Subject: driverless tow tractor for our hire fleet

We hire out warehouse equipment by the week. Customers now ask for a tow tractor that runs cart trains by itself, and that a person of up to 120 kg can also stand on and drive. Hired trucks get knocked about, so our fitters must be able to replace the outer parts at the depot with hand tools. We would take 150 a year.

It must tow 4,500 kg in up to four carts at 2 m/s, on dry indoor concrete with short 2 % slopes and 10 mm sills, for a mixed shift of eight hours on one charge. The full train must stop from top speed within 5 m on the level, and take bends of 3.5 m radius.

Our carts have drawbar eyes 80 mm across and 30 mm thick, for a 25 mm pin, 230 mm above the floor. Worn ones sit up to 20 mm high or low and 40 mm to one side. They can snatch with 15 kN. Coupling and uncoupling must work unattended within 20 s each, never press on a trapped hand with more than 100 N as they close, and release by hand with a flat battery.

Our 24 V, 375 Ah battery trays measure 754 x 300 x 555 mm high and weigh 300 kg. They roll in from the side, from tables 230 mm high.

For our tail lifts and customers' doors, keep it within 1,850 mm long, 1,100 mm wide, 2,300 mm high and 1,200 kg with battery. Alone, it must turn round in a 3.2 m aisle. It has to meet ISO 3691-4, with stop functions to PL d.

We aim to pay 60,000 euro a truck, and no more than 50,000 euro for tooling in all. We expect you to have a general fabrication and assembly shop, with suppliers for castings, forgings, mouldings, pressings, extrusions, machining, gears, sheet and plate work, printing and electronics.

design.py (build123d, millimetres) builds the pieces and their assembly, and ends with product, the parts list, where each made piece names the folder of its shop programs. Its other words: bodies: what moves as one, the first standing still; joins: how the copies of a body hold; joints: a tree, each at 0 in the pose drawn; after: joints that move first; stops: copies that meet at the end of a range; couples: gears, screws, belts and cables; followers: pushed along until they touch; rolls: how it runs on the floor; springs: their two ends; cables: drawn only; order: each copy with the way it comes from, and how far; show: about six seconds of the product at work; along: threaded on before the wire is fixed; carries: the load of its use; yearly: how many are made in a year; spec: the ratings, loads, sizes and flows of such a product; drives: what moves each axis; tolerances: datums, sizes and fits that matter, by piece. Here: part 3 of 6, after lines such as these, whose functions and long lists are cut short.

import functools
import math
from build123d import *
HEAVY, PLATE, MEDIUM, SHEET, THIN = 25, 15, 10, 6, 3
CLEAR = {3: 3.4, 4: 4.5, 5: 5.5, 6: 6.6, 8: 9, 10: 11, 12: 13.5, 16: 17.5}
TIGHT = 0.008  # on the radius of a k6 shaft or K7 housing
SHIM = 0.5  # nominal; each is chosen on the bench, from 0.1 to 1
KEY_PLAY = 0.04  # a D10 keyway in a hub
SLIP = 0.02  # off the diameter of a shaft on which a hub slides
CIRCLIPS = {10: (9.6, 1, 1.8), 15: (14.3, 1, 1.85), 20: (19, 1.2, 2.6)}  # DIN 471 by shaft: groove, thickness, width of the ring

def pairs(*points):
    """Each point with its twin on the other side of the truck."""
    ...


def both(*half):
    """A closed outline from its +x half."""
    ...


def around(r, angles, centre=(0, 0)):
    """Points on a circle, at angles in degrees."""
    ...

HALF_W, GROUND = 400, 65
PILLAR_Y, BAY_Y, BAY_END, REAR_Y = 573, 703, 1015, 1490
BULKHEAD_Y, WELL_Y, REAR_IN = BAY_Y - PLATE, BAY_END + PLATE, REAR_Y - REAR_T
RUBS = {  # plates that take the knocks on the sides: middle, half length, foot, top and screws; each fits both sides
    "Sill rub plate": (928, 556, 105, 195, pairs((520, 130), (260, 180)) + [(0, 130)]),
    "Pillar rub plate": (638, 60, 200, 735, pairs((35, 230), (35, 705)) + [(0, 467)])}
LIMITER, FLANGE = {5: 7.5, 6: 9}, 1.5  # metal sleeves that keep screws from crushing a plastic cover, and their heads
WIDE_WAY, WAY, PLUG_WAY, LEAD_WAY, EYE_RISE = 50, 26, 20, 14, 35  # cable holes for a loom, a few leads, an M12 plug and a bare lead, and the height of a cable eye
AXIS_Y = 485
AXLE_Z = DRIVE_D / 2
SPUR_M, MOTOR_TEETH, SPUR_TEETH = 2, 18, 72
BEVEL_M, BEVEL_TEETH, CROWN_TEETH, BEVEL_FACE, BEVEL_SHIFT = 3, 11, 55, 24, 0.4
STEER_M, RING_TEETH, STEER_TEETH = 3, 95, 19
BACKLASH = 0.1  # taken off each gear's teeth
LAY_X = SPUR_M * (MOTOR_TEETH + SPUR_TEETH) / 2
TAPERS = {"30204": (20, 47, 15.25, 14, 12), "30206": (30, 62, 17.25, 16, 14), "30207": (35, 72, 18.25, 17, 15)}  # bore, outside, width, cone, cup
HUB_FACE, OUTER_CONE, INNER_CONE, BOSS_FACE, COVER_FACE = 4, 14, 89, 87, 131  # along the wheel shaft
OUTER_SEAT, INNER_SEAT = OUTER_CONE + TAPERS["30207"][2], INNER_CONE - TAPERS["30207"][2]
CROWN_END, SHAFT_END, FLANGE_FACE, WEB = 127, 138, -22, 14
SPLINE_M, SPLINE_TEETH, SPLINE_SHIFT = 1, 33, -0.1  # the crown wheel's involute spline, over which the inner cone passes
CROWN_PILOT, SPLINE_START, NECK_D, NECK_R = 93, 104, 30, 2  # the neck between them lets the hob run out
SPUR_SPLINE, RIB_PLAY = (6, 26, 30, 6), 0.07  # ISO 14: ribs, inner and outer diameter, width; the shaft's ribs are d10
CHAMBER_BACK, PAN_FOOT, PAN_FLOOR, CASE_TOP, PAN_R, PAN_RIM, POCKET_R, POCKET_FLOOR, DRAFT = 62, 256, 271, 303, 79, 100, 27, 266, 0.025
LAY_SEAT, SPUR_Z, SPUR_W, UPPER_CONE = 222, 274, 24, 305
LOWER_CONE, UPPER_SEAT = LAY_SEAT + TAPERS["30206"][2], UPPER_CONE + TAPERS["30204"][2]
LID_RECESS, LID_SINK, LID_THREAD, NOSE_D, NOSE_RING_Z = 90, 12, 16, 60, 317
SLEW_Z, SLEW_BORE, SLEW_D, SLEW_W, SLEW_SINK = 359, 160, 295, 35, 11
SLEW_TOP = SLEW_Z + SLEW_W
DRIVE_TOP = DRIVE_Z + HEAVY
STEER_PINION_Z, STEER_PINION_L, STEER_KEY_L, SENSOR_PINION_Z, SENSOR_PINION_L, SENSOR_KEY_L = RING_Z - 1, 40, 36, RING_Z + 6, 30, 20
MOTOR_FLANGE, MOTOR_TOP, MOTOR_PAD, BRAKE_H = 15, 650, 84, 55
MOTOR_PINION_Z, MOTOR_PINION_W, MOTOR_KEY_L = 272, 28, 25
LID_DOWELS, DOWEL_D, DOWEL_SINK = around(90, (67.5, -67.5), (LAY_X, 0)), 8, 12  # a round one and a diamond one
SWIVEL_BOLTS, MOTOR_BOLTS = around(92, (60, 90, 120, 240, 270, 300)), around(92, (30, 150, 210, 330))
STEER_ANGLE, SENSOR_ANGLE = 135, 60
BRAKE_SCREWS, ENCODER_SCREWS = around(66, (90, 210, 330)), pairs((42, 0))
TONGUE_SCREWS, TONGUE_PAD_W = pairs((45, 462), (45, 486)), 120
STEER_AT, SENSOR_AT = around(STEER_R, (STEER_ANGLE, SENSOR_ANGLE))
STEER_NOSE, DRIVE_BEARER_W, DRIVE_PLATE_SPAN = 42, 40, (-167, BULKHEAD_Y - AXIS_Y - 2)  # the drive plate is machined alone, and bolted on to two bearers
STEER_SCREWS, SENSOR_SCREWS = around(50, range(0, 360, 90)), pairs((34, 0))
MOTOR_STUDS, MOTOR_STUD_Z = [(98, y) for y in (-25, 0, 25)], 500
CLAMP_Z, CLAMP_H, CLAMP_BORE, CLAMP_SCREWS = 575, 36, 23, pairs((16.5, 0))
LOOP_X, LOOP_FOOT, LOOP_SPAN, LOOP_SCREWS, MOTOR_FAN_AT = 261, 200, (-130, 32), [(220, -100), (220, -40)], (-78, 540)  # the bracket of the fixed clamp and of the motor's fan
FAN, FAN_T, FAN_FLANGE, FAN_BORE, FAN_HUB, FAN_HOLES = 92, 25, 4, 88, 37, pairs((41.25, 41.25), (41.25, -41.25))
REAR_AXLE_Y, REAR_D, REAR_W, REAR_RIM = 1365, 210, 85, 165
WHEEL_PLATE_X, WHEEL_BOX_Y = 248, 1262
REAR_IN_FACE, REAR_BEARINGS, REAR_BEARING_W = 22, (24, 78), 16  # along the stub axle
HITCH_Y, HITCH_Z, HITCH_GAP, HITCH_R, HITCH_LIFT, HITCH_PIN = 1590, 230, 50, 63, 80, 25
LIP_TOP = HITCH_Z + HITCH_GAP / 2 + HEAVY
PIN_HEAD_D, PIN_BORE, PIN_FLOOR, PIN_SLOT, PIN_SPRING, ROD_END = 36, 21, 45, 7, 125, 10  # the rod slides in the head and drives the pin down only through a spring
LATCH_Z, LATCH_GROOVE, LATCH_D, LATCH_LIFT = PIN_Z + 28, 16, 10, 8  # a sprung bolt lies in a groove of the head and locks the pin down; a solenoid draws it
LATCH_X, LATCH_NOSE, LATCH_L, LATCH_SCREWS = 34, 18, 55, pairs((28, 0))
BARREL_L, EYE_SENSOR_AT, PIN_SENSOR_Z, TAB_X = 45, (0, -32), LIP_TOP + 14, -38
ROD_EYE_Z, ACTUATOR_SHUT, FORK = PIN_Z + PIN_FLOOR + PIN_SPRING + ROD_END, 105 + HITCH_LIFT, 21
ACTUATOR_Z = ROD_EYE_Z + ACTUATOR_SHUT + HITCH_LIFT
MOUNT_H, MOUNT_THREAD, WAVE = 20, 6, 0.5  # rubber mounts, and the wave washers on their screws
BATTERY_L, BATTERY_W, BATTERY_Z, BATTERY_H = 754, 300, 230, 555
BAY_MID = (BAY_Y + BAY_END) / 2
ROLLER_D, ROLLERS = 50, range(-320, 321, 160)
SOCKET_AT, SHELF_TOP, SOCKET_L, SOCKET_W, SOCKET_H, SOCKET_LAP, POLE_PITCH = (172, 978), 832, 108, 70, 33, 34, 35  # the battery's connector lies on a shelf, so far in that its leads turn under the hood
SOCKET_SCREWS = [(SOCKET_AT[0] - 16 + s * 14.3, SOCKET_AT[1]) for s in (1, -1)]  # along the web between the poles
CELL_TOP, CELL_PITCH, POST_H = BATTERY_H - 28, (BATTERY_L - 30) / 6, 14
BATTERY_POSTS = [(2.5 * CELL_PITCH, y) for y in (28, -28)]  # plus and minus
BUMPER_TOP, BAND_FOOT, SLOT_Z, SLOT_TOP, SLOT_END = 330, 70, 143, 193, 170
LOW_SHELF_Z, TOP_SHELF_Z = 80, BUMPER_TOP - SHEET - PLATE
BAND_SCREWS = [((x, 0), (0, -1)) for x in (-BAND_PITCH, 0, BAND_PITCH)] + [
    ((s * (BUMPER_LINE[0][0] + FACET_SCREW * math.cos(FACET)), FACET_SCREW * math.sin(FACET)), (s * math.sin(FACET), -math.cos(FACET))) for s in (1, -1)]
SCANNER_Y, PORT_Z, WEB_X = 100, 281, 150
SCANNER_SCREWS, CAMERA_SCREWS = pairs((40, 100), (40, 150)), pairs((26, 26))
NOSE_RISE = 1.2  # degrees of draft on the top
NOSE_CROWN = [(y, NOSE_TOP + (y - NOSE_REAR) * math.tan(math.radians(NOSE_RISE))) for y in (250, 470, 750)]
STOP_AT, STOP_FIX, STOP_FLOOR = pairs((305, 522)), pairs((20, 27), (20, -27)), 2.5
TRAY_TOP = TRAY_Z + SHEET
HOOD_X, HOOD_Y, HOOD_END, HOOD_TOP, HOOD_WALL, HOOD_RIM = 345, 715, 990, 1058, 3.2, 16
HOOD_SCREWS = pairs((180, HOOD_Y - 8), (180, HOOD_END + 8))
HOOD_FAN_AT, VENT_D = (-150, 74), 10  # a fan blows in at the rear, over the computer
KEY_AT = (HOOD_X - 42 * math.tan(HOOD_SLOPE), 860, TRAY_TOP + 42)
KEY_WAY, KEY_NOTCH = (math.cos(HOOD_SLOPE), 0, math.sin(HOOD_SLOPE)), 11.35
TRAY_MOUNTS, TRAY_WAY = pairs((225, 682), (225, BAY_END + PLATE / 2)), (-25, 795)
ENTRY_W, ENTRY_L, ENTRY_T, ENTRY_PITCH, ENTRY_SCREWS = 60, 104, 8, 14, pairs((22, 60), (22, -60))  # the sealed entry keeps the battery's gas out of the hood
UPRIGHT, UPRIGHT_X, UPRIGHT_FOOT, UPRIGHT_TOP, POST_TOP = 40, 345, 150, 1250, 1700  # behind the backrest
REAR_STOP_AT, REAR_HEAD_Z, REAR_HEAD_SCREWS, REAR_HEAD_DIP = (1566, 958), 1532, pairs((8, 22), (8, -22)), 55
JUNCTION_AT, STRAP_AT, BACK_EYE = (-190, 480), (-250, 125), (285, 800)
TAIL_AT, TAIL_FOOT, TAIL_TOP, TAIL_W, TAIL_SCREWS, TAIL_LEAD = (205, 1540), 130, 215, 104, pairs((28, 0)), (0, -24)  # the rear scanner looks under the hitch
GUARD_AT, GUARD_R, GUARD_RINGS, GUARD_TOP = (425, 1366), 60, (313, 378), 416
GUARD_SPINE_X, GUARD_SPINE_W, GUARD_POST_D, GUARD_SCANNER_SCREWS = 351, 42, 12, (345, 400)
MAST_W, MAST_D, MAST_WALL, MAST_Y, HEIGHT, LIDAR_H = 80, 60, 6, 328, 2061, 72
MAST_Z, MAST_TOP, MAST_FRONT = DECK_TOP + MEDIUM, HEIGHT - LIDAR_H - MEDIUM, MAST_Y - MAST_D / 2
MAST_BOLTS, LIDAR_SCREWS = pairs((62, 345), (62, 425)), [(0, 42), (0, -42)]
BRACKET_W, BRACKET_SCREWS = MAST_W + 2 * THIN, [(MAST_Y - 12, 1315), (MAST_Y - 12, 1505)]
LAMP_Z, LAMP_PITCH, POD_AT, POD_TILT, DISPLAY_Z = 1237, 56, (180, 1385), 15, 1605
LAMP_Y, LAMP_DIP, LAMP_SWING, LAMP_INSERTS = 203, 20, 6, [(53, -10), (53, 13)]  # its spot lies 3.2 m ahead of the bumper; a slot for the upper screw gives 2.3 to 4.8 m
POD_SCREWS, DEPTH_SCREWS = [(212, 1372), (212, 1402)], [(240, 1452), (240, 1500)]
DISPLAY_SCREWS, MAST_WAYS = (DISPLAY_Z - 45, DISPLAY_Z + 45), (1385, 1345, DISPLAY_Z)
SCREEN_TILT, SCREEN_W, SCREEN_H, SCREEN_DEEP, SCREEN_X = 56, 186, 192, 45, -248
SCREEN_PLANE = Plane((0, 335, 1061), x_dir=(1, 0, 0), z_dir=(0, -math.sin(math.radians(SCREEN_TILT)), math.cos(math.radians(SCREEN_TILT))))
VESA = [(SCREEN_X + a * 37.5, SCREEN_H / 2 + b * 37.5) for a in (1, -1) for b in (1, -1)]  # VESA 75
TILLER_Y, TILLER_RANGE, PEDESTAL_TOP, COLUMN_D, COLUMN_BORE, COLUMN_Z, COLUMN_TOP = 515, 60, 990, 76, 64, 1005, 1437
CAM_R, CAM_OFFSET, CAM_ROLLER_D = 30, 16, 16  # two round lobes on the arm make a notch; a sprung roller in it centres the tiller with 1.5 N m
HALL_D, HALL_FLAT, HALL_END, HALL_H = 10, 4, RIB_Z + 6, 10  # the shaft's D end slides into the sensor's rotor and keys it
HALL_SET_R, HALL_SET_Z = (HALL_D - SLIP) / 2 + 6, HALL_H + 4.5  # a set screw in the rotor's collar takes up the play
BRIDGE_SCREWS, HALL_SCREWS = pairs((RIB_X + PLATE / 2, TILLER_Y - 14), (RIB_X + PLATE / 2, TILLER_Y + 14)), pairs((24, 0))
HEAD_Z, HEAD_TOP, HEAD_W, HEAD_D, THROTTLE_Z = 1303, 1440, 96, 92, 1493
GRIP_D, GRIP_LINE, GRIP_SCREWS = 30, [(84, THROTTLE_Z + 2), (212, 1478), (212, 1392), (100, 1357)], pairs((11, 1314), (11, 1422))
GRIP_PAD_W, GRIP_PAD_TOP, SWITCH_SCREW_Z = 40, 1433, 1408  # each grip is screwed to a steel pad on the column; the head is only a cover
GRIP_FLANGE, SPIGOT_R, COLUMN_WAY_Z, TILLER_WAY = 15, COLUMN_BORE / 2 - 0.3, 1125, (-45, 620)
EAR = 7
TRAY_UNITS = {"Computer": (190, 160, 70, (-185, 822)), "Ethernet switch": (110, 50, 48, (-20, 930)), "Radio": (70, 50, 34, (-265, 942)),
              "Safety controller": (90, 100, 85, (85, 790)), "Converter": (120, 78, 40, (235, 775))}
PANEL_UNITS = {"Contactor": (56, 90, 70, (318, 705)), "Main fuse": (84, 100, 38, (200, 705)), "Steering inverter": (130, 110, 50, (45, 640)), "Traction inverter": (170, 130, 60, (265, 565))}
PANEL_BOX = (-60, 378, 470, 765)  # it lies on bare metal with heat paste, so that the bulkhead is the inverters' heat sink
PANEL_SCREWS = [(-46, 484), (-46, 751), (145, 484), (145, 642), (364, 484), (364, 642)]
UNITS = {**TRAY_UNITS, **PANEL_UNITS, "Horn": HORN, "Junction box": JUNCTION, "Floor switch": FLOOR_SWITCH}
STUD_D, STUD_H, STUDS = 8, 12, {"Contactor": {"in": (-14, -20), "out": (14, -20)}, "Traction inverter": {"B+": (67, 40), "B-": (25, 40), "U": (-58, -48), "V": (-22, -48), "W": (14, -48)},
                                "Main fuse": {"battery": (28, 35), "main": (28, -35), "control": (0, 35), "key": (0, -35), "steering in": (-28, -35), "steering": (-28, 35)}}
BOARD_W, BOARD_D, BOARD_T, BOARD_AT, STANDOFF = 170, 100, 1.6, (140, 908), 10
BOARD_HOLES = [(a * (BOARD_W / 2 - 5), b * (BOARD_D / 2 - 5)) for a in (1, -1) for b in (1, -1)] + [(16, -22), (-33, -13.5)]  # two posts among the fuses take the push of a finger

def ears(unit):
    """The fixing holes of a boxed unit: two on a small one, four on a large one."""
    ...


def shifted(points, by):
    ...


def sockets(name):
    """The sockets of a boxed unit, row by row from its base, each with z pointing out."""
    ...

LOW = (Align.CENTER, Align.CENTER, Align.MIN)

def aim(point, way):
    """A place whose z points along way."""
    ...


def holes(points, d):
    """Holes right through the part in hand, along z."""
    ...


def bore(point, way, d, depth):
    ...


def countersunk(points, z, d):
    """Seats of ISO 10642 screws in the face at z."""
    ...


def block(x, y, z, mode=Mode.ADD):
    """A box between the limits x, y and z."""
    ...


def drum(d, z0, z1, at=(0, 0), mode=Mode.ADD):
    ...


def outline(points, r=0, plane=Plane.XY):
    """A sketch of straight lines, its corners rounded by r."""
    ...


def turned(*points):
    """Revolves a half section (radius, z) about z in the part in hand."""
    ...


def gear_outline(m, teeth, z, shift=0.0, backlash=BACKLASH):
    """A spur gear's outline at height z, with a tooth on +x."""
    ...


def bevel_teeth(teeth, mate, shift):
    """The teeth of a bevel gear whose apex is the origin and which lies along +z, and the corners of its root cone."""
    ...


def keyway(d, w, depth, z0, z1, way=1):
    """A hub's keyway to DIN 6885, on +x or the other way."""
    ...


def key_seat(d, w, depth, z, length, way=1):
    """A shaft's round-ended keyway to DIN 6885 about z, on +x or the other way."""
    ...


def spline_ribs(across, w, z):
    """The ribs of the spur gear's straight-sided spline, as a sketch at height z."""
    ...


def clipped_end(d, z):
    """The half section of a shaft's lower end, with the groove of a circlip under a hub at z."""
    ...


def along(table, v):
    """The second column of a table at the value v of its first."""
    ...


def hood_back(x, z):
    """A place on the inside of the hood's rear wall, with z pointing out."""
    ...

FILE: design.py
def make_tiller_column():
    with BuildPart() as tube:
        Cylinder(COLUMN_D / 2, COLUMN_TOP - COLUMN_Z, align=LOW)
        holes([(0, 0)], COLUMN_BORE)
        bore((COLUMN_D / 2, 0, SWITCH_SCREW_Z - COLUMN_Z), (-1, 0, 0), CLEAR[5], COLUMN_D)
        bore((0, COLUMN_D / 2, COLUMN_WAY_Z - COLUMN_Z), (0, -1, 0), PLUG_WAY, 10)
    return tube.part


def make_grip_pad():
    with BuildPart() as pad:
        extrude(outline(both((GRIP_PAD_W / 2, HEAD_Z), (GRIP_PAD_W / 2, GRIP_PAD_TOP)), 4), amount=MEDIUM)
        holes(GRIP_SCREWS, 6)
        countersunk([(0, SWITCH_SCREW_Z)], MEDIUM, 5)
    return pad.part


def make_column_collar():
    with BuildPart() as collar:
        with BuildSketch(Plane.XZ):
            with BuildLine():
                Polyline((42, 105), (COLUMN_D / 2 + 0.05, 105), (COLUMN_D / 2 + 0.05, 90), (39.5, 60), (44, 0), (56, 0), (55.5, 5), (49, 9))
                RadiusArc((49, 9), (42, 105), 900)
            make_face()
        revolve(axis=Axis.Z)
    return collar.part


def head_body(inset):
    """The tiller head as a solid, inset by a wall or not."""
    with BuildPart() as body:
        for z, depth, r in ((HEAD_Z, HEAD_D - 4, 26), (HEAD_Z + 90, HEAD_D + 8, 26), (HEAD_TOP, HEAD_D, 22)):
            with BuildSketch(Plane.XY.offset(z)):
                RectangleRounded(HEAD_W - 2 * inset, depth - 2 * inset, r - inset)
        loft()
    return body.part


def make_tiller_head():
    wall = 2.5
    with BuildPart() as hollow:
        add(head_body(wall))
        for z in (HEAD_Z, HEAD_TOP - 3):
            block((-60, 60), (-60, 60), (z, z + 3), Mode.SUBTRACT)  # floor and top
    with BuildPart() as head:
        add(head_body(0))
        add(hollow.part, mode=Mode.SUBTRACT)
        drum(COLUMN_D + 0.4, HEAD_Z, COLUMN_TOP, mode=Mode.SUBTRACT)
        drum(COLUMN_BORE, COLUMN_TOP, HEAD_TOP, mode=Mode.SUBTRACT)
        block((-60, 60), (-GRIP_PAD_W / 2 - 0.3, GRIP_PAD_W / 2 + 0.3), (HEAD_Z, GRIP_PAD_TOP + 0.3), Mode.SUBTRACT)  # it slides down over the grips' pads
    return head.part


def grip_body():
    """The grip as it is cast, parted at y = 0, with stock on its root."""
    root, half, draft = HEAD_W / 2 - 5, GRIP_D / 2 + 3, 6
    with BuildPart() as spoke:
        extrude(outline([(root + 2, 1326), (140, 1347), (142, 1372), (132, 1402), (root + 2, 1410)], 10, Plane.XZ), amount=half, taper=draft)
        fillet(spoke.faces().sort_by(Axis.Y)[0].edges(), 5)
        extrude(outline([(92, 1378), (130, 1385), (117, 1396)], 3, Plane.XZ.offset(half)), amount=-3, taper=draft, mode=Mode.SUBTRACT)  # thumb hollow
        face = HEAD_W / 2 + GRIP_FLANGE
        extrude(outline([(root, HEAD_Z), (face, HEAD_Z), (face, GRIP_PAD_TOP), (root, GRIP_PAD_TOP)], 4, Plane.XZ), amount=GRIP_PAD_W / 2, taper=1.5)  # flange
        mirror(about=Plane.XZ)
    with BuildPart() as grip:
        with BuildLine(Plane.XZ) as loop:
            FilletPolyline(*GRIP_LINE, radius=48)
        with BuildSketch(Plane(loop.wire() @ 0, z_dir=loop.wire() % 0)):
            Circle(GRIP_D / 2)
        sweep()
        fillet(grip.faces().sort_by_distance(loop.wire() @ 0)[0].edges(), 8)
        add(spoke.part)
    return grip.part


def make_grip():
    with BuildPart() as grip:
        add(grip_body())
        split(bisect_by=Plane.YZ.offset(HEAD_W / 2))
        with Locations(*[aim((HEAD_W / 2 + GRIP_FLANGE, *at), (1, 0, 0)) for at in GRIP_SCREWS]):
            Cone(CLEAR[6] / 2, 6.72, 3.42, align=(Align.CENTER, Align.CENTER, Align.MAX), mode=Mode.SUBTRACT)
        for at in GRIP_SCREWS:
            bore((HEAD_W / 2, *at), (1, 0, 0), CLEAR[6], GRIP_FLANGE)
    return grip.part


# ================================================================ electrics
def make_tray():
    x, front, rear = HOOD_X + HOOD_RIM, HOOD_Y - HOOD_RIM, HOOD_END + HOOD_RIM
    ear = TRAY_MOUNTS[0][0]
    with BuildPart() as tray:
        extrude(outline(both((ear - 22, front), (ear - 22, TRAY_MOUNTS[0][1] - 14), (ear + 22, TRAY_MOUNTS[0][1] - 14), (ear + 22, front), (x, front), (x, rear),
                             (ear + 22, rear), (ear + 22, TRAY_MOUNTS[2][1] + 14), (ear - 22, TRAY_MOUNTS[2][1] + 14), (ear - 22, rear)), 5), amount=SHEET)
        holes(TRAY_MOUNTS, CLEAR[6])
        extrude(outline(shifted(both((ENTRY_W / 2, -ENTRY_L / 2), (ENTRY_W / 2, ENTRY_L / 2)), TRAY_WAY), 4), amount=SHEET, mode=Mode.SUBTRACT)
        holes(HOOD_SCREWS + shifted(ENTRY_SCREWS, TRAY_WAY) + [p for unit in TRAY_UNITS.values() for p in ears(unit)], 5)
        holes(shifted(BOARD_HOLES, BOARD_AT), 3)
    return tray.part


def make_power_panel():
    x0, x1, z0, z1 = PANEL_BOX
    with BuildPart() as panel:
        extrude(outline([(x0, z0), (x1, z0), (x1, z1), (x0, z1)], 6), amount=SHEET)
        holes(PANEL_SCREWS, CLEAR[8])
        holes([p for unit in PANEL_UNITS.values() for p in ears(unit)], 5)
    return panel.part


def make_relay_board():
    with BuildPart() as board:
        with BuildSketch():
            Rectangle(BOARD_W, BOARD_D)
        extrude(amount=BOARD_T)
        holes(BOARD_HOLES, 3.2)
    return board.part


# ================================================================ standard parts
KEY_SIZE = {3: 2.5, 4: 3, 5: 4, 6: 5, 8: 6, 10: 8, 12: 10, 16: 14}
CAP_HEAD = {3: 5.5, 4: 7, 5: 8.5, 6: 10, 8: 13, 10: 16, 12: 18, 16: 24}
BUTTON_HEAD = {4: (7.6, 2.2), 5: (9.5, 2.75), 6: (10.5, 3.3), 8: (14, 4.4)}


def hexagon(across, z0, z1, mode=Mode.ADD):
    with BuildSketch(Plane.XY.offset(z0)) as sketch:
        RegularPolygon(across / 2, 6, major_radius=False)
    extrude(sketch.sketch, amount=z1 - z0, mode=mode)


@functools.cache
def make_screw(standard, d, length):
    r, shank = d / 2, [(0, -length), (d / 2 - 0.5, -length), (d / 2, 0.5 - length)]
    with BuildPart() as screw:
        if standard == "ISO4762":
            turned(*shank, (r, 0), (CAP_HEAD[d] / 2, 0), (CAP_HEAD[d] / 2, 0.9 * d), (CAP_HEAD[d] / 2 - 0.1 * d, d), (0, d))
            hexagon(KEY_SIZE[d], 0.45 * d, d, Mode.SUBTRACT)
        elif standard == "ISO7380":
            across, high = BUTTON_HEAD[d]
            with BuildSketch(Plane.XZ):
                with BuildLine():
                    Polyline((0.2 * across, high), (0, high), *shank, (r, 0), (across / 2, 0), (across / 2, 0.15 * high))
                    RadiusArc((across / 2, 0.15 * high), (0.2 * across, high), -0.55 * across)
                make_face()
            revolve(axis=Axis.Z)
            hexagon(0.6 * d, 0.4 * high, high, Mode.SUBTRACT)
        elif standard == "ISO10642":
            turned(*shank, (r, -0.62 * d), (1.12 * d, 0), (0, 0))
            hexagon(2 * d / 3, -0.4 * d, 0, Mode.SUBTRACT)
        else:
            turned(*shank, (r, 0), (0, 0))
            hexagon(r, -0.4 * d, 0, Mode.SUBTRACT)
    return screw.part


def make_nylon_nut(d, across, high, overall):
    with BuildPart() as nut:
        hexagon(across, 0, high)
        drum(0.94 * across, high, overall)
        holes([(0, 0)], d)
    return nut.part


def make_thin_nut(d, across, high):
    with BuildPart() as nut:
        hexagon(across, 0, high)
        holes([(0, 0)], d)
    return nut.part


def make_lock_nut():
    with BuildPart() as nut:
        turned((15, 0), (19, 0), (22.5, 2), (22.5, 9), (15, 9))
        with PolarLocations(22.5, 4):
            Box(4, 5, 20, mode=Mode.SUBTRACT)
    return nut.part


def make_ring(bore_d, d, high):
    """A plain ring or pin: bearing rings, shims, washers, dowels, magnets."""
    with BuildPart() as ring:
        Cylinder(d / 2, high, align=LOW)
        if bore_d:
            holes([(0, 0)], bore_d)
    return ring.part


def make_diamond_dowel():
    with BuildPart() as pin:  # its upper half bears only across the line to the round dowel
        drum(DOWEL_D, DOWEL_SINK, 2 * DOWEL_SINK)
        extrude(outline([(5.5, 0), (0, 3.2), (-5.5, 0), (0, -3.2)]), amount=2 * DOWEL_SINK, mode=Mode.INTERSECT)
        drum(DOWEL_D + 0.02, 0, DOWEL_SINK)
    return pin.part


def make_cam_roller():
    with BuildPart() as roller:
        r = CAM_ROLLER_D / 2
        turned((0, -16), (2.5, -16), (3, -15.5), (3, 0), (6, 0), (6, 0.6), (r, 0.6), (r, 11.6), (6, 11.6), (6, 12.2), (0, 12.2))
    return roller.part


def make_ball_race(d, outside, wide, outer):
    middle = round(d + 0.32 * (outside - d), 1)
    with BuildPart() as race:
        add(make_ring(middle + 0.1, outside, wide) if outer else make_ring(d, middle, wide))
        chamfer(race.edges().filter_by(GeomType.CIRCLE).group_by(SortBy.RADIUS)[-1 if outer else 0], 1)
    return race.part


def make_circlip(d):
    groove, t, wide = CIRCLIPS[d]
    with BuildPart() as clip:
        with BuildSketch():
            Circle(groove / 2 + wide)
            with Locations(*[(groove / 2 + wide, s * 2.4) for s in (1, -1)]):
                Circle(1.7)
                Circle(0.75, mode=Mode.SUBTRACT)
            Circle(groove / 2, mode=Mode.SUBTRACT)
            Rectangle(d, 1.2, align=(Align.MIN, Align.CENTER), mode=Mode.SUBTRACT)
        extrude(amount=t)
    return clip.part


def raceway(size, z):
    d, outside = TAPERS[size][:2]
    return outside / 2 - 0.2 * (outside - d) + 0.24 * z


def make_taper_cup(size):
    _, outside, _, _, wide = TAPERS[size]
    with BuildPart() as cup:
        turned((raceway(size, 0), 0), (outside / 2 - 1, 0), (outside / 2, 1), (outside / 2, wide), (raceway(size, wide), wide))
    return cup.part


def make_taper_cone(size):
    d, outside, total, wide, _ = TAPERS[size]
    low, high, rib = total - 0.87 * wide, total - 0.19 * wide, 0.12 * (outside - d)
    with BuildPart() as cone:
        turned((d / 2, total - wide), (d / 2 + rib, total - wide), (d / 2 + rib, low), (raceway(size, low) - 0.03, low), (raceway(size, high) - 0.03, high),
               (d / 2 + 2 * rib, high), (d / 2 + 2 * rib, total), (d / 2 + 1, total), (d / 2, total - 1))
    return cone.part


def make_key(w, high, length):
    with BuildPart() as key:
        with BuildSketch(Plane.YZ):
            SlotOverall(length, w, rotation=90)
        extrude(amount=high)
    return key.part


def make_shaft_seal():
    with BuildPart() as seal:
        turned((26.8, 0), (35.2, 0), (36, 0.8), (36, 7.2), (35.2, 8), (33, 8), (33, 2.2), (27.4, 2.2), (27.8, 6.4), (26.8, 7.6), (25, 5.8), (26.6, 2.2))
    return seal.part


def make_o_ring(seat, cord):
    """Squeezed by a fifth in a bore of that radius."""
    with BuildPart() as ring:
        Torus(seat - 0.4 * cord, cord / 2)
    return ring.part


def make_oil_plug():
    with BuildPart() as plug:
        turned((0, -10.5), (6, -10.5), (6, 0), (8.5, 0), (8.5, 4.5), (0, 4.5))
        hexagon(6, -2, 4.5, Mode.SUBTRACT)
    return plug.part


def make_rubber_mount(d):
    with BuildPart() as mount:
        drum(d, 0, MOUNT_H)
        drum(6, -18, 0)
        drum(6, MOUNT_H - MOUNT_THREAD, MOUNT_H, mode=Mode.SUBTRACT)
    return mount.part


def make_standoff():
    with BuildPart() as post:
        hexagon(5.5, 0, STANDOFF)
        drum(3, -6, 0)
        drum(3, STANDOFF - 6, STANDOFF, mode=Mode.SUBTRACT)
    return post.part


def make_limiter(d, length):
    """A headed compression limiter for a screw of that size."""
    inside, outside, head = CLEAR[d] / 2, LIMITER[d] / 2, 1.3 * d
    with BuildPart() as limiter:
        turned((inside, -length), (outside, -length), (outside, 0), (head, 0), (head, FLANGE), (inside, FLANGE))
    return limiter.part


def make_grommet(hole, wall):
    """A flanged rubber grommet that is pressed into a cable hole."""
    r = hole / 2
    with BuildPart() as grommet:
        turned((r - 1.5, -wall), (r - 0.4, -wall), (r + 0.04, 0.5 - wall), (r + 0.04, 0), (r + 3, 0), (r + 2, 2), (r - 0.5, 2), (r - 1.5, 1))
    return grommet.part


def make_cable_entry():
    with BuildPart() as plate:
        extrude(outline(both((ENTRY_W / 2 + 5, -ENTRY_L / 2 - 15), (ENTRY_W / 2 + 5, ENTRY_L / 2 + 15)), 6), amount=ENTRY_T)
        holes(ENTRY_SCREWS, CLEAR[5])
        with GridLocations(ENTRY_PITCH, ENTRY_PITCH, 4, 7):
            Hole(5)
    return plate.part


def make_cable_clamp():
    with BuildPart() as clamp:
        block((-25, 25), (-15, 15), (0, CLAMP_H))
        bore((0, -15, CLAMP_H / 2), (0, 1, 0), CLAMP_BORE, 30)
        holes(CLAMP_SCREWS, CLEAR[6])
    return clamp.part


def make_fan_frame():
    with BuildPart() as frame:
        with BuildSketch(Plane.XY, Plane.XY.offset(FAN_T - FAN_FLANGE)):
            RectangleRounded(FAN, FAN, 4)
        extrude(amount=FAN_FLANGE)
        drum(FAN - 0.4, 0, FAN_T)
        holes([(0, 0)], FAN_BORE)
        holes(FAN_HOLES, 4.3)
        drum(FAN_HUB, 0, 3)
        with PolarLocations(0, 2, angular_range=180):
            Box(FAN_BORE + 1, 4, 3, align=LOW)  # struts on the outlet side
    return frame.part


def make_fan_rotor():
    with BuildPart() as rotor:
        drum(FAN_HUB, 3.4, FAN_T - 0.5)
        with PolarLocations(29, 7):
            with Locations(Pos(0, 0, 14) * Rot(45, 0, 0)):
                Box(25, 22, 1.5)
    return rotor.part


def make_insert():
    with BuildPart() as insert:
        turned((2, -4), (2.5, -4), (2.5, 0), (2, 0))
    return insert.part


def make_tube_plug():
    with BuildPart() as plug:
        extrude(outline(both((UPRIGHT / 2, -UPRIGHT / 2), (UPRIGHT / 2, UPRIGHT / 2)), 2 * THIN), amount=4)
        ribs = UPRIGHT / 2 - THIN + 0.04
        extrude(outline(both((ribs, -ribs), (ribs, ribs)), THIN), amount=-14)
    return plug.part


def make_tyre(d, rim, wide):
    with BuildPart() as tyre:
        Cylinder(d / 2, wide)
        fillet(tyre.edges().filter_by(GeomType.CIRCLE), 8)
        holes([(0, 0)], rim)
    return tyre.part


# ================================================================ bought units of the drive
def make_slewing_ring(outer):
    p, h, c = (SLEW_BORE + SLEW_D) / 4, 10, SLEW_W / 2
    with BuildPart() as ring:
        if outer:
            turned((p + 0.25, 0), (SLEW_D / 2 - 1, 0), (SLEW_D / 2, 1), (SLEW_D / 2, SLEW_W - 1), (SLEW_D / 2 - 1, SLEW_W), (p + 0.25, SLEW_W), (p + 0.25, c + h), (p + 0.25 + h, c), (p + 0.25, c - h))
            holes(around(135, range(15, 360, 30)), 10)
        else:
            turned((SLEW_BORE / 2, 0), (p - 0.25, 0), (p - 0.25, c - h), (p + 0.15, c - h), (p + h + 0.15, c), (p + 0.15, c + h), (p - 0.25, c + h), (p - 0.25, SLEW_W), (SLEW_BORE / 2, SLEW_W))
            with Locations(*[(*p, SLEW_W) for p in around(92, range(0, 360, 30))]):
                CounterBoreHole(CLEAR[10] / 2, 8.75, SLEW_SINK)
    return ring.part


def make_bevel_pinion():
    teeth, (toe, heel) = bevel_teeth(BEVEL_TEETH, CROWN_TEETH, BEVEL_SHIFT)
    seat, step, run_out = LOWER_CONE - TAPERS["30206"][3] - AXLE_Z, UPPER_CONE - AXLE_Z, SPUR_Z - 8 - AXLE_Z
    _, inner, outer, w = SPUR_SPLINE
    tip, root = (outer - SLIP) / 2, (inner - SLIP) / 2
    with BuildPart() as ribs:
        extrude(spline_ribs(outer, w - RIB_PLAY, run_out), amount=step - 1.5 - run_out)
        drum(2 * tip, run_out, step, mode=Mode.INTERSECT)
    with BuildPart() as shaft:
        turned((0, toe[1]), toe, heel, (18, heel[1] + 3), (18, seat), (15 + TIGHT, seat), (15 + TIGHT, LOWER_CONE - AXLE_Z), (tip, LOWER_CONE - AXLE_Z + 1), (tip, run_out), (root, run_out + 4),
               (root, step - 1.5), (root - 1, step - 0.5), (10 + TIGHT, step - 0.5), (10 + TIGHT, step + 13), (9, step + 14), (0, step + 14))
        add([*teeth, ribs.part])
    return shaft.part

def make_crown_wheel():
    teeth, (toe, heel) = bevel_teeth(CROWN_TEETH, BEVEL_TEETH, -BEVEL_SHIFT)
    front, back, start = INNER_CONE + SHIM - LAY_X, CROWN_END - LAY_X, SPLINE_START - 1 - LAY_X
    pilot, tips = TAPERS["30207"][0] / 2, SPLINE_M * (SPLINE_TEETH - 2) / 2
    with BuildPart() as wheel:
        turned((pilot + 0.5, front), (25, front), (25, 17), (toe[0] - 2, 17), toe, heel, (heel[0] - 1, 29), (25, 29), (25, back), (tips, back), (tips, start), (pilot, start), (pilot, front + 0.5))
        add([tooth.rotate(Axis.Z, 90 + 180 / CROWN_TEETH) for tooth in teeth])
        extrude(gear_outline(SPLINE_M, SPLINE_TEETH, start, SPLINE_SHIFT, BACKLASH - KEY_PLAY), amount=back - start, dir=(0, 0, 1), mode=Mode.SUBTRACT)
    return wheel.part


def make_traction_motor():
    foot = SLEW_TOP + MOTOR_FLANGE
    with BuildPart() as motor:
        turned((10.05, CASE_TOP + 8), (NOSE_D / 2 - 1, CASE_TOP + 8), (NOSE_D / 2 - 0.03, CASE_TOP + 9), (NOSE_D / 2 - 0.03, SLEW_TOP), (102.5, SLEW_TOP), (102.5, foot), (80, foot), (80, 440), (77, 440), (77, 622), (80, 622),
               (80, MOTOR_TOP), (10.05, MOTOR_TOP), (10.05, 600.05), (50.4, 600.05), (50.4, 449.95), (10.05, 449.95))
        with Locations((0, 0, NOSE_RING_Z - 1.35)):
            add(make_ring(NOSE_D - 3.2, NOSE_D, 2.7), mode=Mode.SUBTRACT)  # O-ring groove
        with Locations((0, 0, 531)):
            with PolarLocations(78, 24, 7.5):
                Box(8, 5, 182)  # cooling ribs
        block((-TONGUE_PAD_W / 2, TONGUE_PAD_W / 2), (-MOTOR_PAD, -52), (450, 500))  # pads for the stop tongue and the cable clamp
        block((60, MOTOR_PAD), (-25, 25), (CLAMP_Z - 20, CLAMP_Z + 20))
        block((60, 112), (-36, 36), (450, MOTOR_STUD_Z - STUD_H))  # terminal block
        for at in MOTOR_STUDS:
            drum(STUD_D, MOTOR_STUD_Z - STUD_H, MOTOR_STUD_Z, at)
        holes(MOTOR_BOLTS, CLEAR[10])
        for x, y in BRAKE_SCREWS:
            drum(6, MOTOR_TOP - 18, MOTOR_TOP, (x, y), Mode.SUBTRACT)
        for x, z in TONGUE_SCREWS:
            bore((x, -MOTOR_PAD, z), (0, 1, 0), 6, 14)
        for y, _ in CLAMP_SCREWS:
            bore((MOTOR_PAD, y, CLAMP_Z), (-1, 0, 0), 6, 14)
    return motor.part


def make_traction_rotor():
    low, top = MOTOR_PINION_Z, MOTOR_PINION_Z + MOTOR_PINION_W
    with BuildPart() as rotor:
        turned(*clipped_end(15, low), ((15 - SLIP) / 2, top), (10, top), (10, 450), (50, 450), (50, 600), (10, 600), (10, MOTOR_TOP + BRAKE_H + 42), (0, MOTOR_TOP + BRAKE_H + 42))
        key_seat(15, 5, 3, (low + top) / 2, MOTOR_KEY_L)
        key_seat(20, 6, 3.5, MOTOR_TOP + 13, 20)
    return rotor.part


def make_brake_body():
    with BuildPart() as body:
        turned((21.5, 10.1), (73.5, 10.1), (73.5, 18), (72, 18), (72, 18.3), (74, 18.3), (74, BRAKE_H - 1.5), (72.5, BRAKE_H), (21.5, BRAKE_H))
        for at in BRAKE_SCREWS:
            drum(11, 0, 11, at)
        holes(BRAKE_SCREWS, 6.4)
        for at in ENCODER_SCREWS:
            drum(4, BRAKE_H - 10, BRAKE_H, at, Mode.SUBTRACT)
    return body.part


def make_brake_disc():
    with BuildPart() as disc:
        turned((10, 0.1), (59.5, 0.1), (59.5, 10), (21, 10), (21, 25), (10, 25))
        keyway(20, 6, 2.8, 0, 25)
    return disc.part


def make_encoder():
    with BuildPart() as housing:
        with BuildSketch():
            SlotOverall(98, 24)
        extrude(amount=4)
        drum(70, 0, 32)
        holes([(0, 0)], 30.1)
        holes(ENCODER_SCREWS, CLEAR[4])
    return housing.part


def make_encoder_hub():
    with BuildPart() as hub:
        turned((10, 1), (15, 1), (15, 33), (16, 33), (16, 42), (10, 42))
        bore((16, 0, 37.5), (-1, 0, 0), 4, 7)
    return hub.part


def make_encoder_cap():
    with BuildPart() as cap:
        turned((20, 32), (22, 32), (22, 45), (21, 46), (0, 46), (0, 44), (20, 44))
    return cap.part


def make_steering_motor():
    with BuildPart() as motor:
        extrude(outline(around(66, range(0, 360, 90)), 9), amount=10)
        turned((0, -44), (STEER_NOSE / 2 - 1, -44), (STEER_NOSE / 2 - 0.03, -43), (STEER_NOSE / 2 - 0.03, 0), (42, 0), (42, 85), (38, 85), (38, 92), (42, 92), (42, 205), (30, 208), (30, 232), (0, 232))
        holes(STEER_SCREWS, CLEAR[8])
        drum(25.1, -44, 30, mode=Mode.SUBTRACT)
    return motor.part


def pinion_shaft(d, shoulder, z, length, top):
    """A shaft that carries a pinion between a shoulder and a circlip, in the part in hand."""
    low = z - DRIVE_TOP
    turned(*clipped_end(d, low), ((d - SLIP) / 2, low + length + 0.1), (shoulder / 2, low + length + 0.1), (shoulder / 2, top), (0, top))


def make_steering_shaft():
    with BuildPart() as shaft:
        pinion_shaft(20, 25, STEER_PINION_Z, STEER_PINION_L, 30)
        key_seat(20, 6, 3.5, STEER_PINION_Z + STEER_PINION_L / 2 - DRIVE_TOP, STEER_KEY_L)
    return shaft.part


def make_angle_sensor():
    with BuildPart() as sensor:
        with BuildSketch():
            SlotOverall(84, 44)
        extrude(amount=EAR)
        drum(56, 0, 62)
        drum(STEER_NOSE - 0.06, -44, 0)
        holes(SENSOR_SCREWS, CLEAR[5])
        drum(15.1, -44, 10, mode=Mode.SUBTRACT)
    return sensor.part


def make_sensor_shaft():
    with BuildPart() as shaft:
        pinion_shaft(10, 15, SENSOR_PINION_Z, SENSOR_PINION_L, 10)
        key_seat(10, 3, 1.8, SENSOR_PINION_Z + SENSOR_PINION_L / 2 - DRIVE_TOP, SENSOR_KEY_L)
    return shaft.part


def make_actuator():
    end = ACTUATOR_SHUT - 17
    with BuildPart() as housing:
        with BuildSketch(Plane.XY.offset(14)):
            with Locations((-19, 0)):
                SlotCenterToCenter(38, 44)
        extrude(amount=30)
        block((-10, 10), (-10, 10), (0, 14))
        Cylinder(10, 20, rotation=(90, 0, 0))
        drum(33, 44, end)
        drum(36, end - 14, end)
        drum(34, 44, 102, (-38, 0))
        drum(20.2, 44, end, mode=Mode.SUBTRACT)
        drum(25, 44, 64 + HITCH_LIFT, mode=Mode.SUBTRACT)
        bore((0, 10, 0), (0, -1, 0), 6.4, 20)
    return housing.part


def make_actuator_rod():
    with BuildPart() as rod:
        turned((0, 44), (12.4, 44), (12.4, 64), (10, 64), (10, ACTUATOR_SHUT + ROD_END - 1), (9, ACTUATOR_SHUT + ROD_END), (0, ACTUATOR_SHUT + ROD_END))
        bore((0, 10, ACTUATOR_SHUT), (0, -1, 0), 6, 20)
    return rod.part


def make_latch_solenoid():
    with BuildPart() as body:
        with BuildSketch():
            SlotOverall(72, 30)
        extrude(amount=EAR)
        drum(40, 0, LATCH_L)
        drum(LATCH_NOSE, PIN_HEAD_D / 2 + 2 - LATCH_X, 0)
        holes([(0, 0)], LATCH_D + 0.1)
        drum(16.2, 20, 30 + LATCH_LIFT, mode=Mode.SUBTRACT)  # the armature's room
        holes(LATCH_SCREWS, CLEAR[5])
    return body.part


def make_latch_bolt():
    tip, r, knob = HITCH_PIN / 2 + 0.5 - LATCH_X, LATCH_D / 2, LATCH_L + 6
    with BuildPart() as bolt:
        turned((0, tip), (r - 0.5, tip), (r, tip + 0.5), (r, 20), (8, 20), (8, 30), (r, 30), (r, knob), (12, knob + 4), (12, knob + 10), (10, knob + 12), (0, knob + 12))
    return bolt.part


# ================================================================ bought electrics and sensors
def make_boxed_unit(name, fins=0):
    """A boxed unit on a base with ears, with a socket or stud for each of its leads."""
    w, d, h, _ = UNITS[name]
    with BuildPart() as box:
        extrude(outline(both((w / 2, -d / 2), (w / 2, d / 2)), 4), amount=h)
        extrude(outline(both((w / 2 + 15, -d / 2), (w / 2 + 15, d / 2)), 4), amount=EAR)
        holes(ears((w, d, h, (0, 0))), CLEAR[5])
        if fins:
            with Locations((0, 0, h)):
                with GridLocations((w - 16) / fins, 0, fins, 1):
                    Box(0.55 * (w - 16) / fins, d, 24, mode=Mode.SUBTRACT)
        for at in sockets(name):
            with Locations(at):
                Box(13, min(10, h - EAR - 2), 6, mode=Mode.SUBTRACT)
        for at in STUDS.get(name, {}).values():
            drum(STUD_D, h, h + STUD_H, at)
    return box.part


def make_barrel_sensor():
    with BuildPart() as sensor:
        turned((0, 0), (5.5, 0), (6, 0.5), (6, BARREL_L), (0, BARREL_L))
    return sensor.part


def make_battery_tray():
    with BuildPart() as tray:
        extrude(outline(both((BATTERY_L / 2, -BATTERY_W / 2), (BATTERY_L / 2, BATTERY_W / 2)), 8), amount=BATTERY_H)
        block((5 - BATTERY_L / 2, BATTERY_L / 2 - 5), (5 - BATTERY_W / 2, BATTERY_W / 2 - 5), (5, BATTERY_H), Mode.SUBTRACT)
        with BuildSketch(Plane.YZ):
            with Locations((0, BATTERY_H - 45)):
                SlotOverall(90, 26)  # lifting eyes
        extrude(amount=BATTERY_L, both=True, mode=Mode.SUBTRACT)
    return tray.part


def make_battery_cells():
    pitch, row, top = CELL_PITCH, (BATTERY_W - 10) / 2, CELL_TOP
    with BuildPart() as cells:
        block((5 - BATTERY_L / 2, BATTERY_L / 2 - 5), (-row, row), (5, top - 50))
        with Locations((0, 0, top - 50)):
            with GridLocations(pitch, row, 6, 2):
                Box(pitch - 3, row - 3, 50, align=LOW)
                Cylinder(15, 68, align=LOW)  # vent cap
        with Locations((0, 0, top)):
            with GridLocations(pitch, row + 84, 5, 2):
                Box(76, 22, POST_H, align=LOW)  # link
        for at in BATTERY_POSTS:
            drum(24, top, top + POST_H, at)
    return cells.part


def make_battery_socket():
    end = SOCKET_L / 2
    with BuildPart() as half:
        extrude(outline(both((end, -SOCKET_W / 2), (end, SOCKET_W / 2)), 4), amount=SOCKET_H)
        block((end - SOCKET_LAP, end), (4 - SOCKET_W / 2, SOCKET_W / 2 - 4), (4, SOCKET_H - 4), Mode.SUBTRACT)
        holes(shifted(SOCKET_SCREWS, (-SOCKET_AT[0], -SOCKET_AT[1])), CLEAR[6])
    return half.part


def make_battery_plug():
    start, end = SOCKET_L / 2, 1.5 * SOCKET_L - SOCKET_LAP
    with BuildPart() as half:  # its sprung contacts latch it in the socket
        extrude(outline([(start, -SOCKET_W / 2), (end, -SOCKET_W / 2), (end, SOCKET_W / 2), (start, SOCKET_W / 2)], 4), amount=SOCKET_H)
        block((start - SOCKET_LAP, start), (4 - SOCKET_W / 2, SOCKET_W / 2 - 4), (4, SOCKET_H - 4))
    return half.part


def make_roller():
    half = BAY_END - BAY_MID - 1
    with BuildPart() as roller:
        drum(15, -half, half)
        drum(ROLLER_D, 16 - half, half - 16)
    return roller.part


def make_stop_base():
    with BuildPart() as base:
        extrude(outline(both((34, -34), (34, 34)), 9), amount=40)
        extrude(outline(both((31.5, -31.5), (31.5, 31.5)), 6.5, Plane.XY.offset(STOP_FLOOR)), amount=40, mode=Mode.SUBTRACT)
        holes(STOP_FIX, CLEAR[4])
        holes([(0, 0)], LEAD_WAY)  # knock-out for the lead
    return base.part


def make_stop_lid():
    with BuildPart() as lid:
        extrude(outline(both((34, -34), (34, 34)), 9, Plane.XY.offset(40)), amount=32)
        fillet(lid.edges().group_by(Axis.Z)[-1], 4)
        block((-15, 15), (-15, 15), (12, 40))  # contacts
        turned((0, 72), (22, 72), (17, 78), (16, 92), (0, 92))
    return lid.part


def make_stop_head():
    with BuildPart() as head:
        drum(36, 98, 114)
        fillet(head.edges().group_by(Axis.Z)[-1], 8)
        drum(20, 92, 98)
    return head.part


def make_front_scanner():
    with BuildPart() as body:
        extrude(outline(both((56, 46), (56, 168)), 16, Plane.XY.offset(SLOT_TOP + 2)), amount=TOP_SHELF_Z - SLOT_TOP - 2)
        for at in SCANNER_SCREWS:
            drum(6, TOP_SHELF_Z - 12, TOP_SHELF_Z, at, Mode.SUBTRACT)
    return body.part


def make_scanner_window(r, high):
    with BuildPart() as window:
        turned((0, -high), (0.78 * r, -high), (0.8 * r, 4 - high), (r, 0), (0, 0))
    return window.part


def make_bumper_camera():
    with BuildPart() as camera:
        block((-38, 38), (12, 40), (PORT_Z - 17, TOP_SHELF_Z))
        for x in (-17, 17):
            with Locations(aim((x, 12, PORT_Z), (0, -1, 0))):
                Cylinder(9, 5, align=LOW)
        for at in CAMERA_SCREWS:
            drum(6, TOP_SHELF_Z - 12, TOP_SHELF_Z, at, Mode.SUBTRACT)
    return camera.part


def make_side_scanner():
    x = GUARD_SPINE_X - GUARD_AT[0]
    with BuildPart() as body:
        drum(84, GUARD_RINGS[0] + 7, GUARD_TOP - 4)
        block((x - 15, -30), (-10, 10), (GUARD_SCANNER_SCREWS[0] - 14, GUARD_SCANNER_SCREWS[1] + 10))
        for z in GUARD_SCANNER_SCREWS:
            bore((x, -10, z), (0, 1, 0), 6, 20)
    return body.part


def make_rear_scanner():
    with BuildPart() as body:
        extrude(outline(both((42, -42), (42, 42)), 16, Plane.XY.offset(TAIL_FOOT)), amount=TAIL_TOP - TAIL_FOOT)
        for at in TAIL_SCREWS:
            drum(6, TAIL_TOP - 12, TAIL_TOP, at, Mode.SUBTRACT)
    return body.part


def side_threads(points):
    """M5 inserts in both sides of a unit that hangs in the sensor bracket."""
    for y, z in points:
        for s in (1, -1):
            bore((s * (BRACKET_W / 2 - THIN), y, z), (-s, 0, 0), 5, 10)


def make_lamp():
    half = BRACKET_W / 2 - THIN
    with BuildPart() as lamp:
        with BuildSketch(Plane.XZ):
            SlotCenterToCenter(LAMP_PITCH, 66)
        extrude(amount=-38)
        fillet(lamp.faces().sort_by(Axis.Y)[-1].edges(), 10)
        block((-half, half), (27, 65), (-20, 23))
        side_threads(LAMP_INSERTS)
    return lamp.part


def make_lamp_lens():
    with BuildPart() as lens:
        Cylinder(25, 7, align=LOW)
        fillet(lens.edges().group_by(Axis.Z)[-1], 6)
    return lens.part


def make_sensor_pod():
    half, (y, z) = BRACKET_W / 2 - THIN, POD_AT
    with BuildPart() as pod:
        with BuildPart(aim((0, y + 24, z + 2), (0, -math.cos(math.radians(POD_TILT)), -math.sin(math.radians(POD_TILT))))) as barrel:
            Cylinder(37, 84, align=LOW)
            fillet(barrel.edges().filter_by(GeomType.CIRCLE).sort_by(Axis.Y)[0], 18)
        block((-half, half), (y + 18, y + 48), (z - 27, z + 31))
        side_threads(POD_SCREWS)
    return pod.part


def make_depth_camera():
    half = BRACKET_W / 2 - THIN
    with BuildPart() as camera:
        extrude(outline(both((half, 1430), (half, 1524)), 6, Plane.XZ.offset(-288)), amount=112)
        for x, z, d in ((0, 1462, 34), (-20, 1503, 16), (20, 1503, 16)):
            bore((x, 176, z), (0, 1, 0), d, 3)
        side_threads(DEPTH_SCREWS)
    return camera.part


def make_display():
    with BuildPart() as box:
        extrude(outline(both((75, DISPLAY_Z - 75), (75, DISPLAY_Z + 75)), 5, Plane.XZ.offset(-MAST_FRONT)), amount=70)
        extrude(outline(both((68, DISPLAY_Z - 68), (68, DISPLAY_Z + 68)), 3, Plane.XZ.offset(70 - MAST_FRONT)), amount=-1.5, mode=Mode.SUBTRACT)
        for z in DISPLAY_SCREWS:
            bore((0, MAST_FRONT, z), (0, -1, 0), 6, 15)
    return box.part


def make_touch_screen():
    with BuildPart() as screen:
        extrude(outline(both((SCREEN_W / 2 - 4, 4 - SCREEN_H / 2), (SCREEN_W / 2 - 4, SCREEN_H / 2 - 4)), 3), amount=SCREEN_DEEP - 3)
        block((16 - SCREEN_W / 2, SCREEN_W / 2 - 16), (18 - SCREEN_H / 2, SCREEN_H / 2 - 18), (SCREEN_DEEP - 4, SCREEN_DEEP), Mode.SUBTRACT)
        for at in shifted(VESA, (-SCREEN_X, -SCREEN_H / 2)):
            drum(4, 0, 10, at, Mode.SUBTRACT)
    return screen.part


def make_lidar():
    with BuildPart() as body:
        turned((0, 0), (51.5, 0), (51.5, 20), (30, 20), (30, 58), (51.5, 58), (51.5, 67), (46, LIDAR_H), (0, LIDAR_H))
        for at in LIDAR_SCREWS:
            drum(6, 0, 10, at, Mode.SUBTRACT)
    return body.part


def make_rear_camera():
    face = Plane((0, 24, -23), x_dir=(1, 0, 0), z_dir=Vector(0, 1, 0).rotate(Axis.X, -REAR_HEAD_DIP))  # it looks back and down on the hitch
    with BuildPart() as head:
        extrude(outline(both((66, -35), (72, 22), (76, 22), (76, 35)), 1, Plane.XZ), amount=-40)
        split(bisect_by=face, keep=Keep.BOTTOM)
        for x, z in REAR_HEAD_SCREWS:
            bore((x, 0, z), (0, 1, 0), 4, 9)
        for x in (-42, 42):
            bore(face.from_local_coords((x, 0, 0)), -face.z_dir, 24, 3)
    return head.part


def make_tower_base():
    with BuildPart() as base:
        turned((0, 0), (38, 0), (38, EAR), (17, EAR), (17, 70), (25, 85), (25, 125), (15, 125), (15, 260), (25, 260), (24, 264), (0, 264))
        holes(pairs((30, 0)), CLEAR[5])
    return base.part


def make_switch_body():
    with BuildPart() as body:
        extrude(outline(both((HEAD_W / 2, -44), (HEAD_W / 2, 44)), 14, Plane.XY.offset(HEAD_TOP)), amount=76)
        drum(2 * SPIGOT_R, HEAD_TOP - 40, HEAD_TOP)
        with Locations((0, 0, THROTTLE_Z)):
            Cylinder(20, HEAD_W + 4, rotation=(0, 90, 0))
        for s in (1, -1):
            bore((s * SPIGOT_R, 0, SWITCH_SCREW_Z), (-s, 0, 0), 5, 12)
    return body.part


def make_belly_switch():
    top = HEAD_TOP + 76
    with BuildPart() as cap:
        with BuildSketch(Plane.YZ) as section:
            Polygon((-44, 1490), (-44, top), (40, top), (30, 1556), (-36, 1556), (-53, 1520), (-53, 1490), align=None)
            fillet(section.vertices().group_by(Axis.Y)[-1], 22)
        extrude(amount=38, both=True)
    return cap.part


def make_horn_key():
    with BuildPart() as key:
        extrude(outline(both((31, 1446), (35, 1487)), 5, Plane.XZ.offset(44)), amount=8)
        chamfer(key.faces().sort_by(Axis.Y)[0].edges(), 2)
    return key.part


def make_throttle_wing():
    with BuildPart() as wing:
        with BuildSketch():
            Ellipse(34, 39)
        extrude(amount=20)
        fillet(wing.edges().group_by(Axis.Z)[-1], 9)
        drum(42, 20, 32)
    return wing.part


def make_hall_sensor():
    with BuildPart() as sensor:
        with BuildSketch():
            SlotOverall(62, 20)
        extrude(amount=EAR)
        drum(34, 0, HALL_H)
        drum(16.1, 3, HALL_H, mode=Mode.SUBTRACT)
        holes(HALL_SCREWS, CLEAR[5])
    return sensor.part


def make_hall_rotor():
    with BuildPart() as rotor:  # it carries the magnet, in the sensor's own bearing
        drum(16, 3.1, HALL_SET_Z)
        drum(2 * HALL_SET_R, HALL_SET_Z - 4, HALL_SET_Z + 4)
        with BuildSketch(Plane.XY.offset(4.5)):
            Circle(HALL_D / 2)
            with Locations((HALL_FLAT + 0.05, 0)):
                Rectangle(HALL_D, HALL_D, align=(Align.MIN, Align.CENTER), mode=Mode.SUBTRACT)
        extrude(amount=HALL_SET_Z, mode=Mode.SUBTRACT)
        bore((0, -HALL_SET_R, HALL_SET_Z), (0, 1, 0), 4, 7)
    return rotor.part


def make_key_switch():
    with BuildPart() as switch:
        turned((0, -45), (10, -45), (10, -16), (11, -16), (11, 0), (15, 0), (15, 9), (9.5, 9), (9.5, 16), (0, 16))
        drum(3, -2, 0, (0, KEY_NOTCH))  # lug against turning
        block((-11, 11), (-1.2, 1.2), (16, 42))  # its key
    return switch.part


def make_static_strap():
    with BuildPart() as strap:
        extrude(outline(both((14, -STRAP_AT[1]), (14, 14)), 3), amount=4)
        holes([(0, 0)], CLEAR[6])
    return strap.part


# ================================================================ where every copy stands
X, Y, Z = (1, 0, 0), (0, 1, 0), (0, 0, 1)
LEFT, FORWARD, DOWN = (-1, 0, 0), (0, -1, 0), (0, 0, -1)
FLIP = Rot(180, 0, 0)


def side(x):
    """For a plate drawn in (y, z) whose thickness runs from x to the right."""
    return Plane.YZ.offset(x).location


def sides(x, t):
    """That plate from x outward, on both sides of the truck."""
    return [side(x), side(-x - t)]


def front(y):
    """For a plate drawn in (x, z) whose thickness runs from y forward."""
    return Plane.XZ.offset(-y).location


def level(z):
    return Pos(0, 0, z)


def spots(place, points, z=0, turn=Location()):
    return [place * Pos(p[0], p[1], z) * turn for p in points]


def meshed(angle, teeth, own, back=0):
    """The turn of a pinion that lies at that angle from a gear, less some whole teeth."""
    return Rot(0, 0, angle + 180 - (180 + 360 * back) / own + angle * teeth / own)


def guard(z, t=SHEET):
    return [Pos(*GUARD_AT, z), Pos(-GUARD_AT[0], GUARD_AT[1], z + t) * Rot(0, 180, 0)]


def on_nose(points):
    return [Pos(x, y, along(NOSE_CROWN, y)) * Rot(NOSE_RISE, 0, 0) for x, y in points]


def bracketed(points):
    return [aim((s * BRACKET_W / 2, y, z), (s, 0, 0)) for s in (1, -1) for y, z in points]


def fixings(stops, z):
    return [at for stop in stops for at in spots(stop, STOP_FIX, z)]


def band_screws(z):
    return [aim((x, y, z), (u, v, 0)) for (x, y), (u, v) in BAND_SCREWS]


HOME = Location()
SWIVEL, TILLER = Pos(0, AXIS_Y, 0), Pos(0, TILLER_Y, 0)
AXLE = SWIVEL * level(AXLE_Z) * side(0)
LAY = SWIVEL * Pos(LAY_X, 0, 0)
ROTOR = SWIVEL * meshed(180, SPUR_TEETH, MOTOR_TEETH)
STEER, SENSOR = SWIVEL * Pos(*STEER_AT, 0), SWIVEL * Pos(*SENSOR_AT, 0)
STEER_SHAFT, SENSOR_SHAFT = STEER * meshed(STEER_ANGLE, RING_TEETH, STEER_TEETH, 4), SENSOR * meshed(SENSOR_ANGLE, RING_TEETH, STEER_TEETH, 9)
STUBS = [Pos(0, REAR_AXLE_Y, REAR_D / 2) * Rot(0, 0, a) * side(WHEEL_PLATE_X) for a in (0, 180)]
RUB_SIDES = {name: [Pos(0, row[0], 0) * Rot(0, 0, a) * side(HALF_W) for a in (0, 180)] for name, row in RUBS.items()}
BACK = Plane((0, REAR_Y, 0), x_dir=LEFT, z_dir=Y).location
ACTUATOR = Plane((0, HITCH_Y, ACTUATOR_Z), x_dir=Y, z_dir=DOWN).location
SCREEN = SCREEN_PLANE.location
STOP_BRACKET_X = UPRIGHT_X - UPRIGHT / 2 - SHEET
STOPS = on_nose(STOP_AT) + [Plane((s * (STOP_BRACKET_X + SHEET), *REAR_STOP_AT), x_dir=Z, z_dir=(s, 0, 0)).location for s in (1, -1)]
SIDE_SCANNERS = [Pos(s * GUARD_AT[0], GUARD_AT[1], 0) * Rot(0, 0, 90 - 90 * s) for s in (1, -1)]
TOWER = Pos(-UPRIGHT_X, REAR_Y + UPRIGHT / 2, POST_TOP + SHEET)
PANEL = front(BULKHEAD_Y - SHEET)
WHEEL_TAPERS = [AXLE * level(OUTER_SEAT) * FLIP, AXLE * level(INNER_SEAT)]
REAR_RACES = [stub * level(z) for stub in STUBS for z in REAR_BEARINGS]
KEY = Plane(KEY_AT, x_dir=Vector(Y).cross(Vector(KEY_WAY)), z_dir=KEY_WAY).location
EYES = spots(HOME, pairs((BACK_EYE[0], REAR_Y + EYE_RISE)), BACK_EYE[1], FLIP)
CLAMPS = [SWIVEL * Plane((x, 0, CLAMP_Z), x_dir=Y, z_dir=way).location for x, way in ((MOTOR_PAD, X), (LOOP_X, LEFT))]
FANS = [SWIVEL * side(LOOP_X + SHEET) * Pos(*MOTOR_FAN_AT), level(TRAY_TOP) * hood_back(*HOOD_FAN_AT) * level(-FAN_T)]
HITCH, TAIL, REAR_HEAD = Pos(0, HITCH_Y, 0), Pos(*TAIL_AT, 0), Pos(-UPRIGHT_X, REAR_Y + UPRIGHT, REAR_HEAD_Z)
EYE_SENSOR, PIN_SENSOR = HITCH * Pos(*EYE_SENSOR_AT, LIP_TOP - HEAVY + 1), aim((-PIN_HEAD_D / 2 - 2, HITCH_Y, PIN_SENSOR_Z), LEFT)
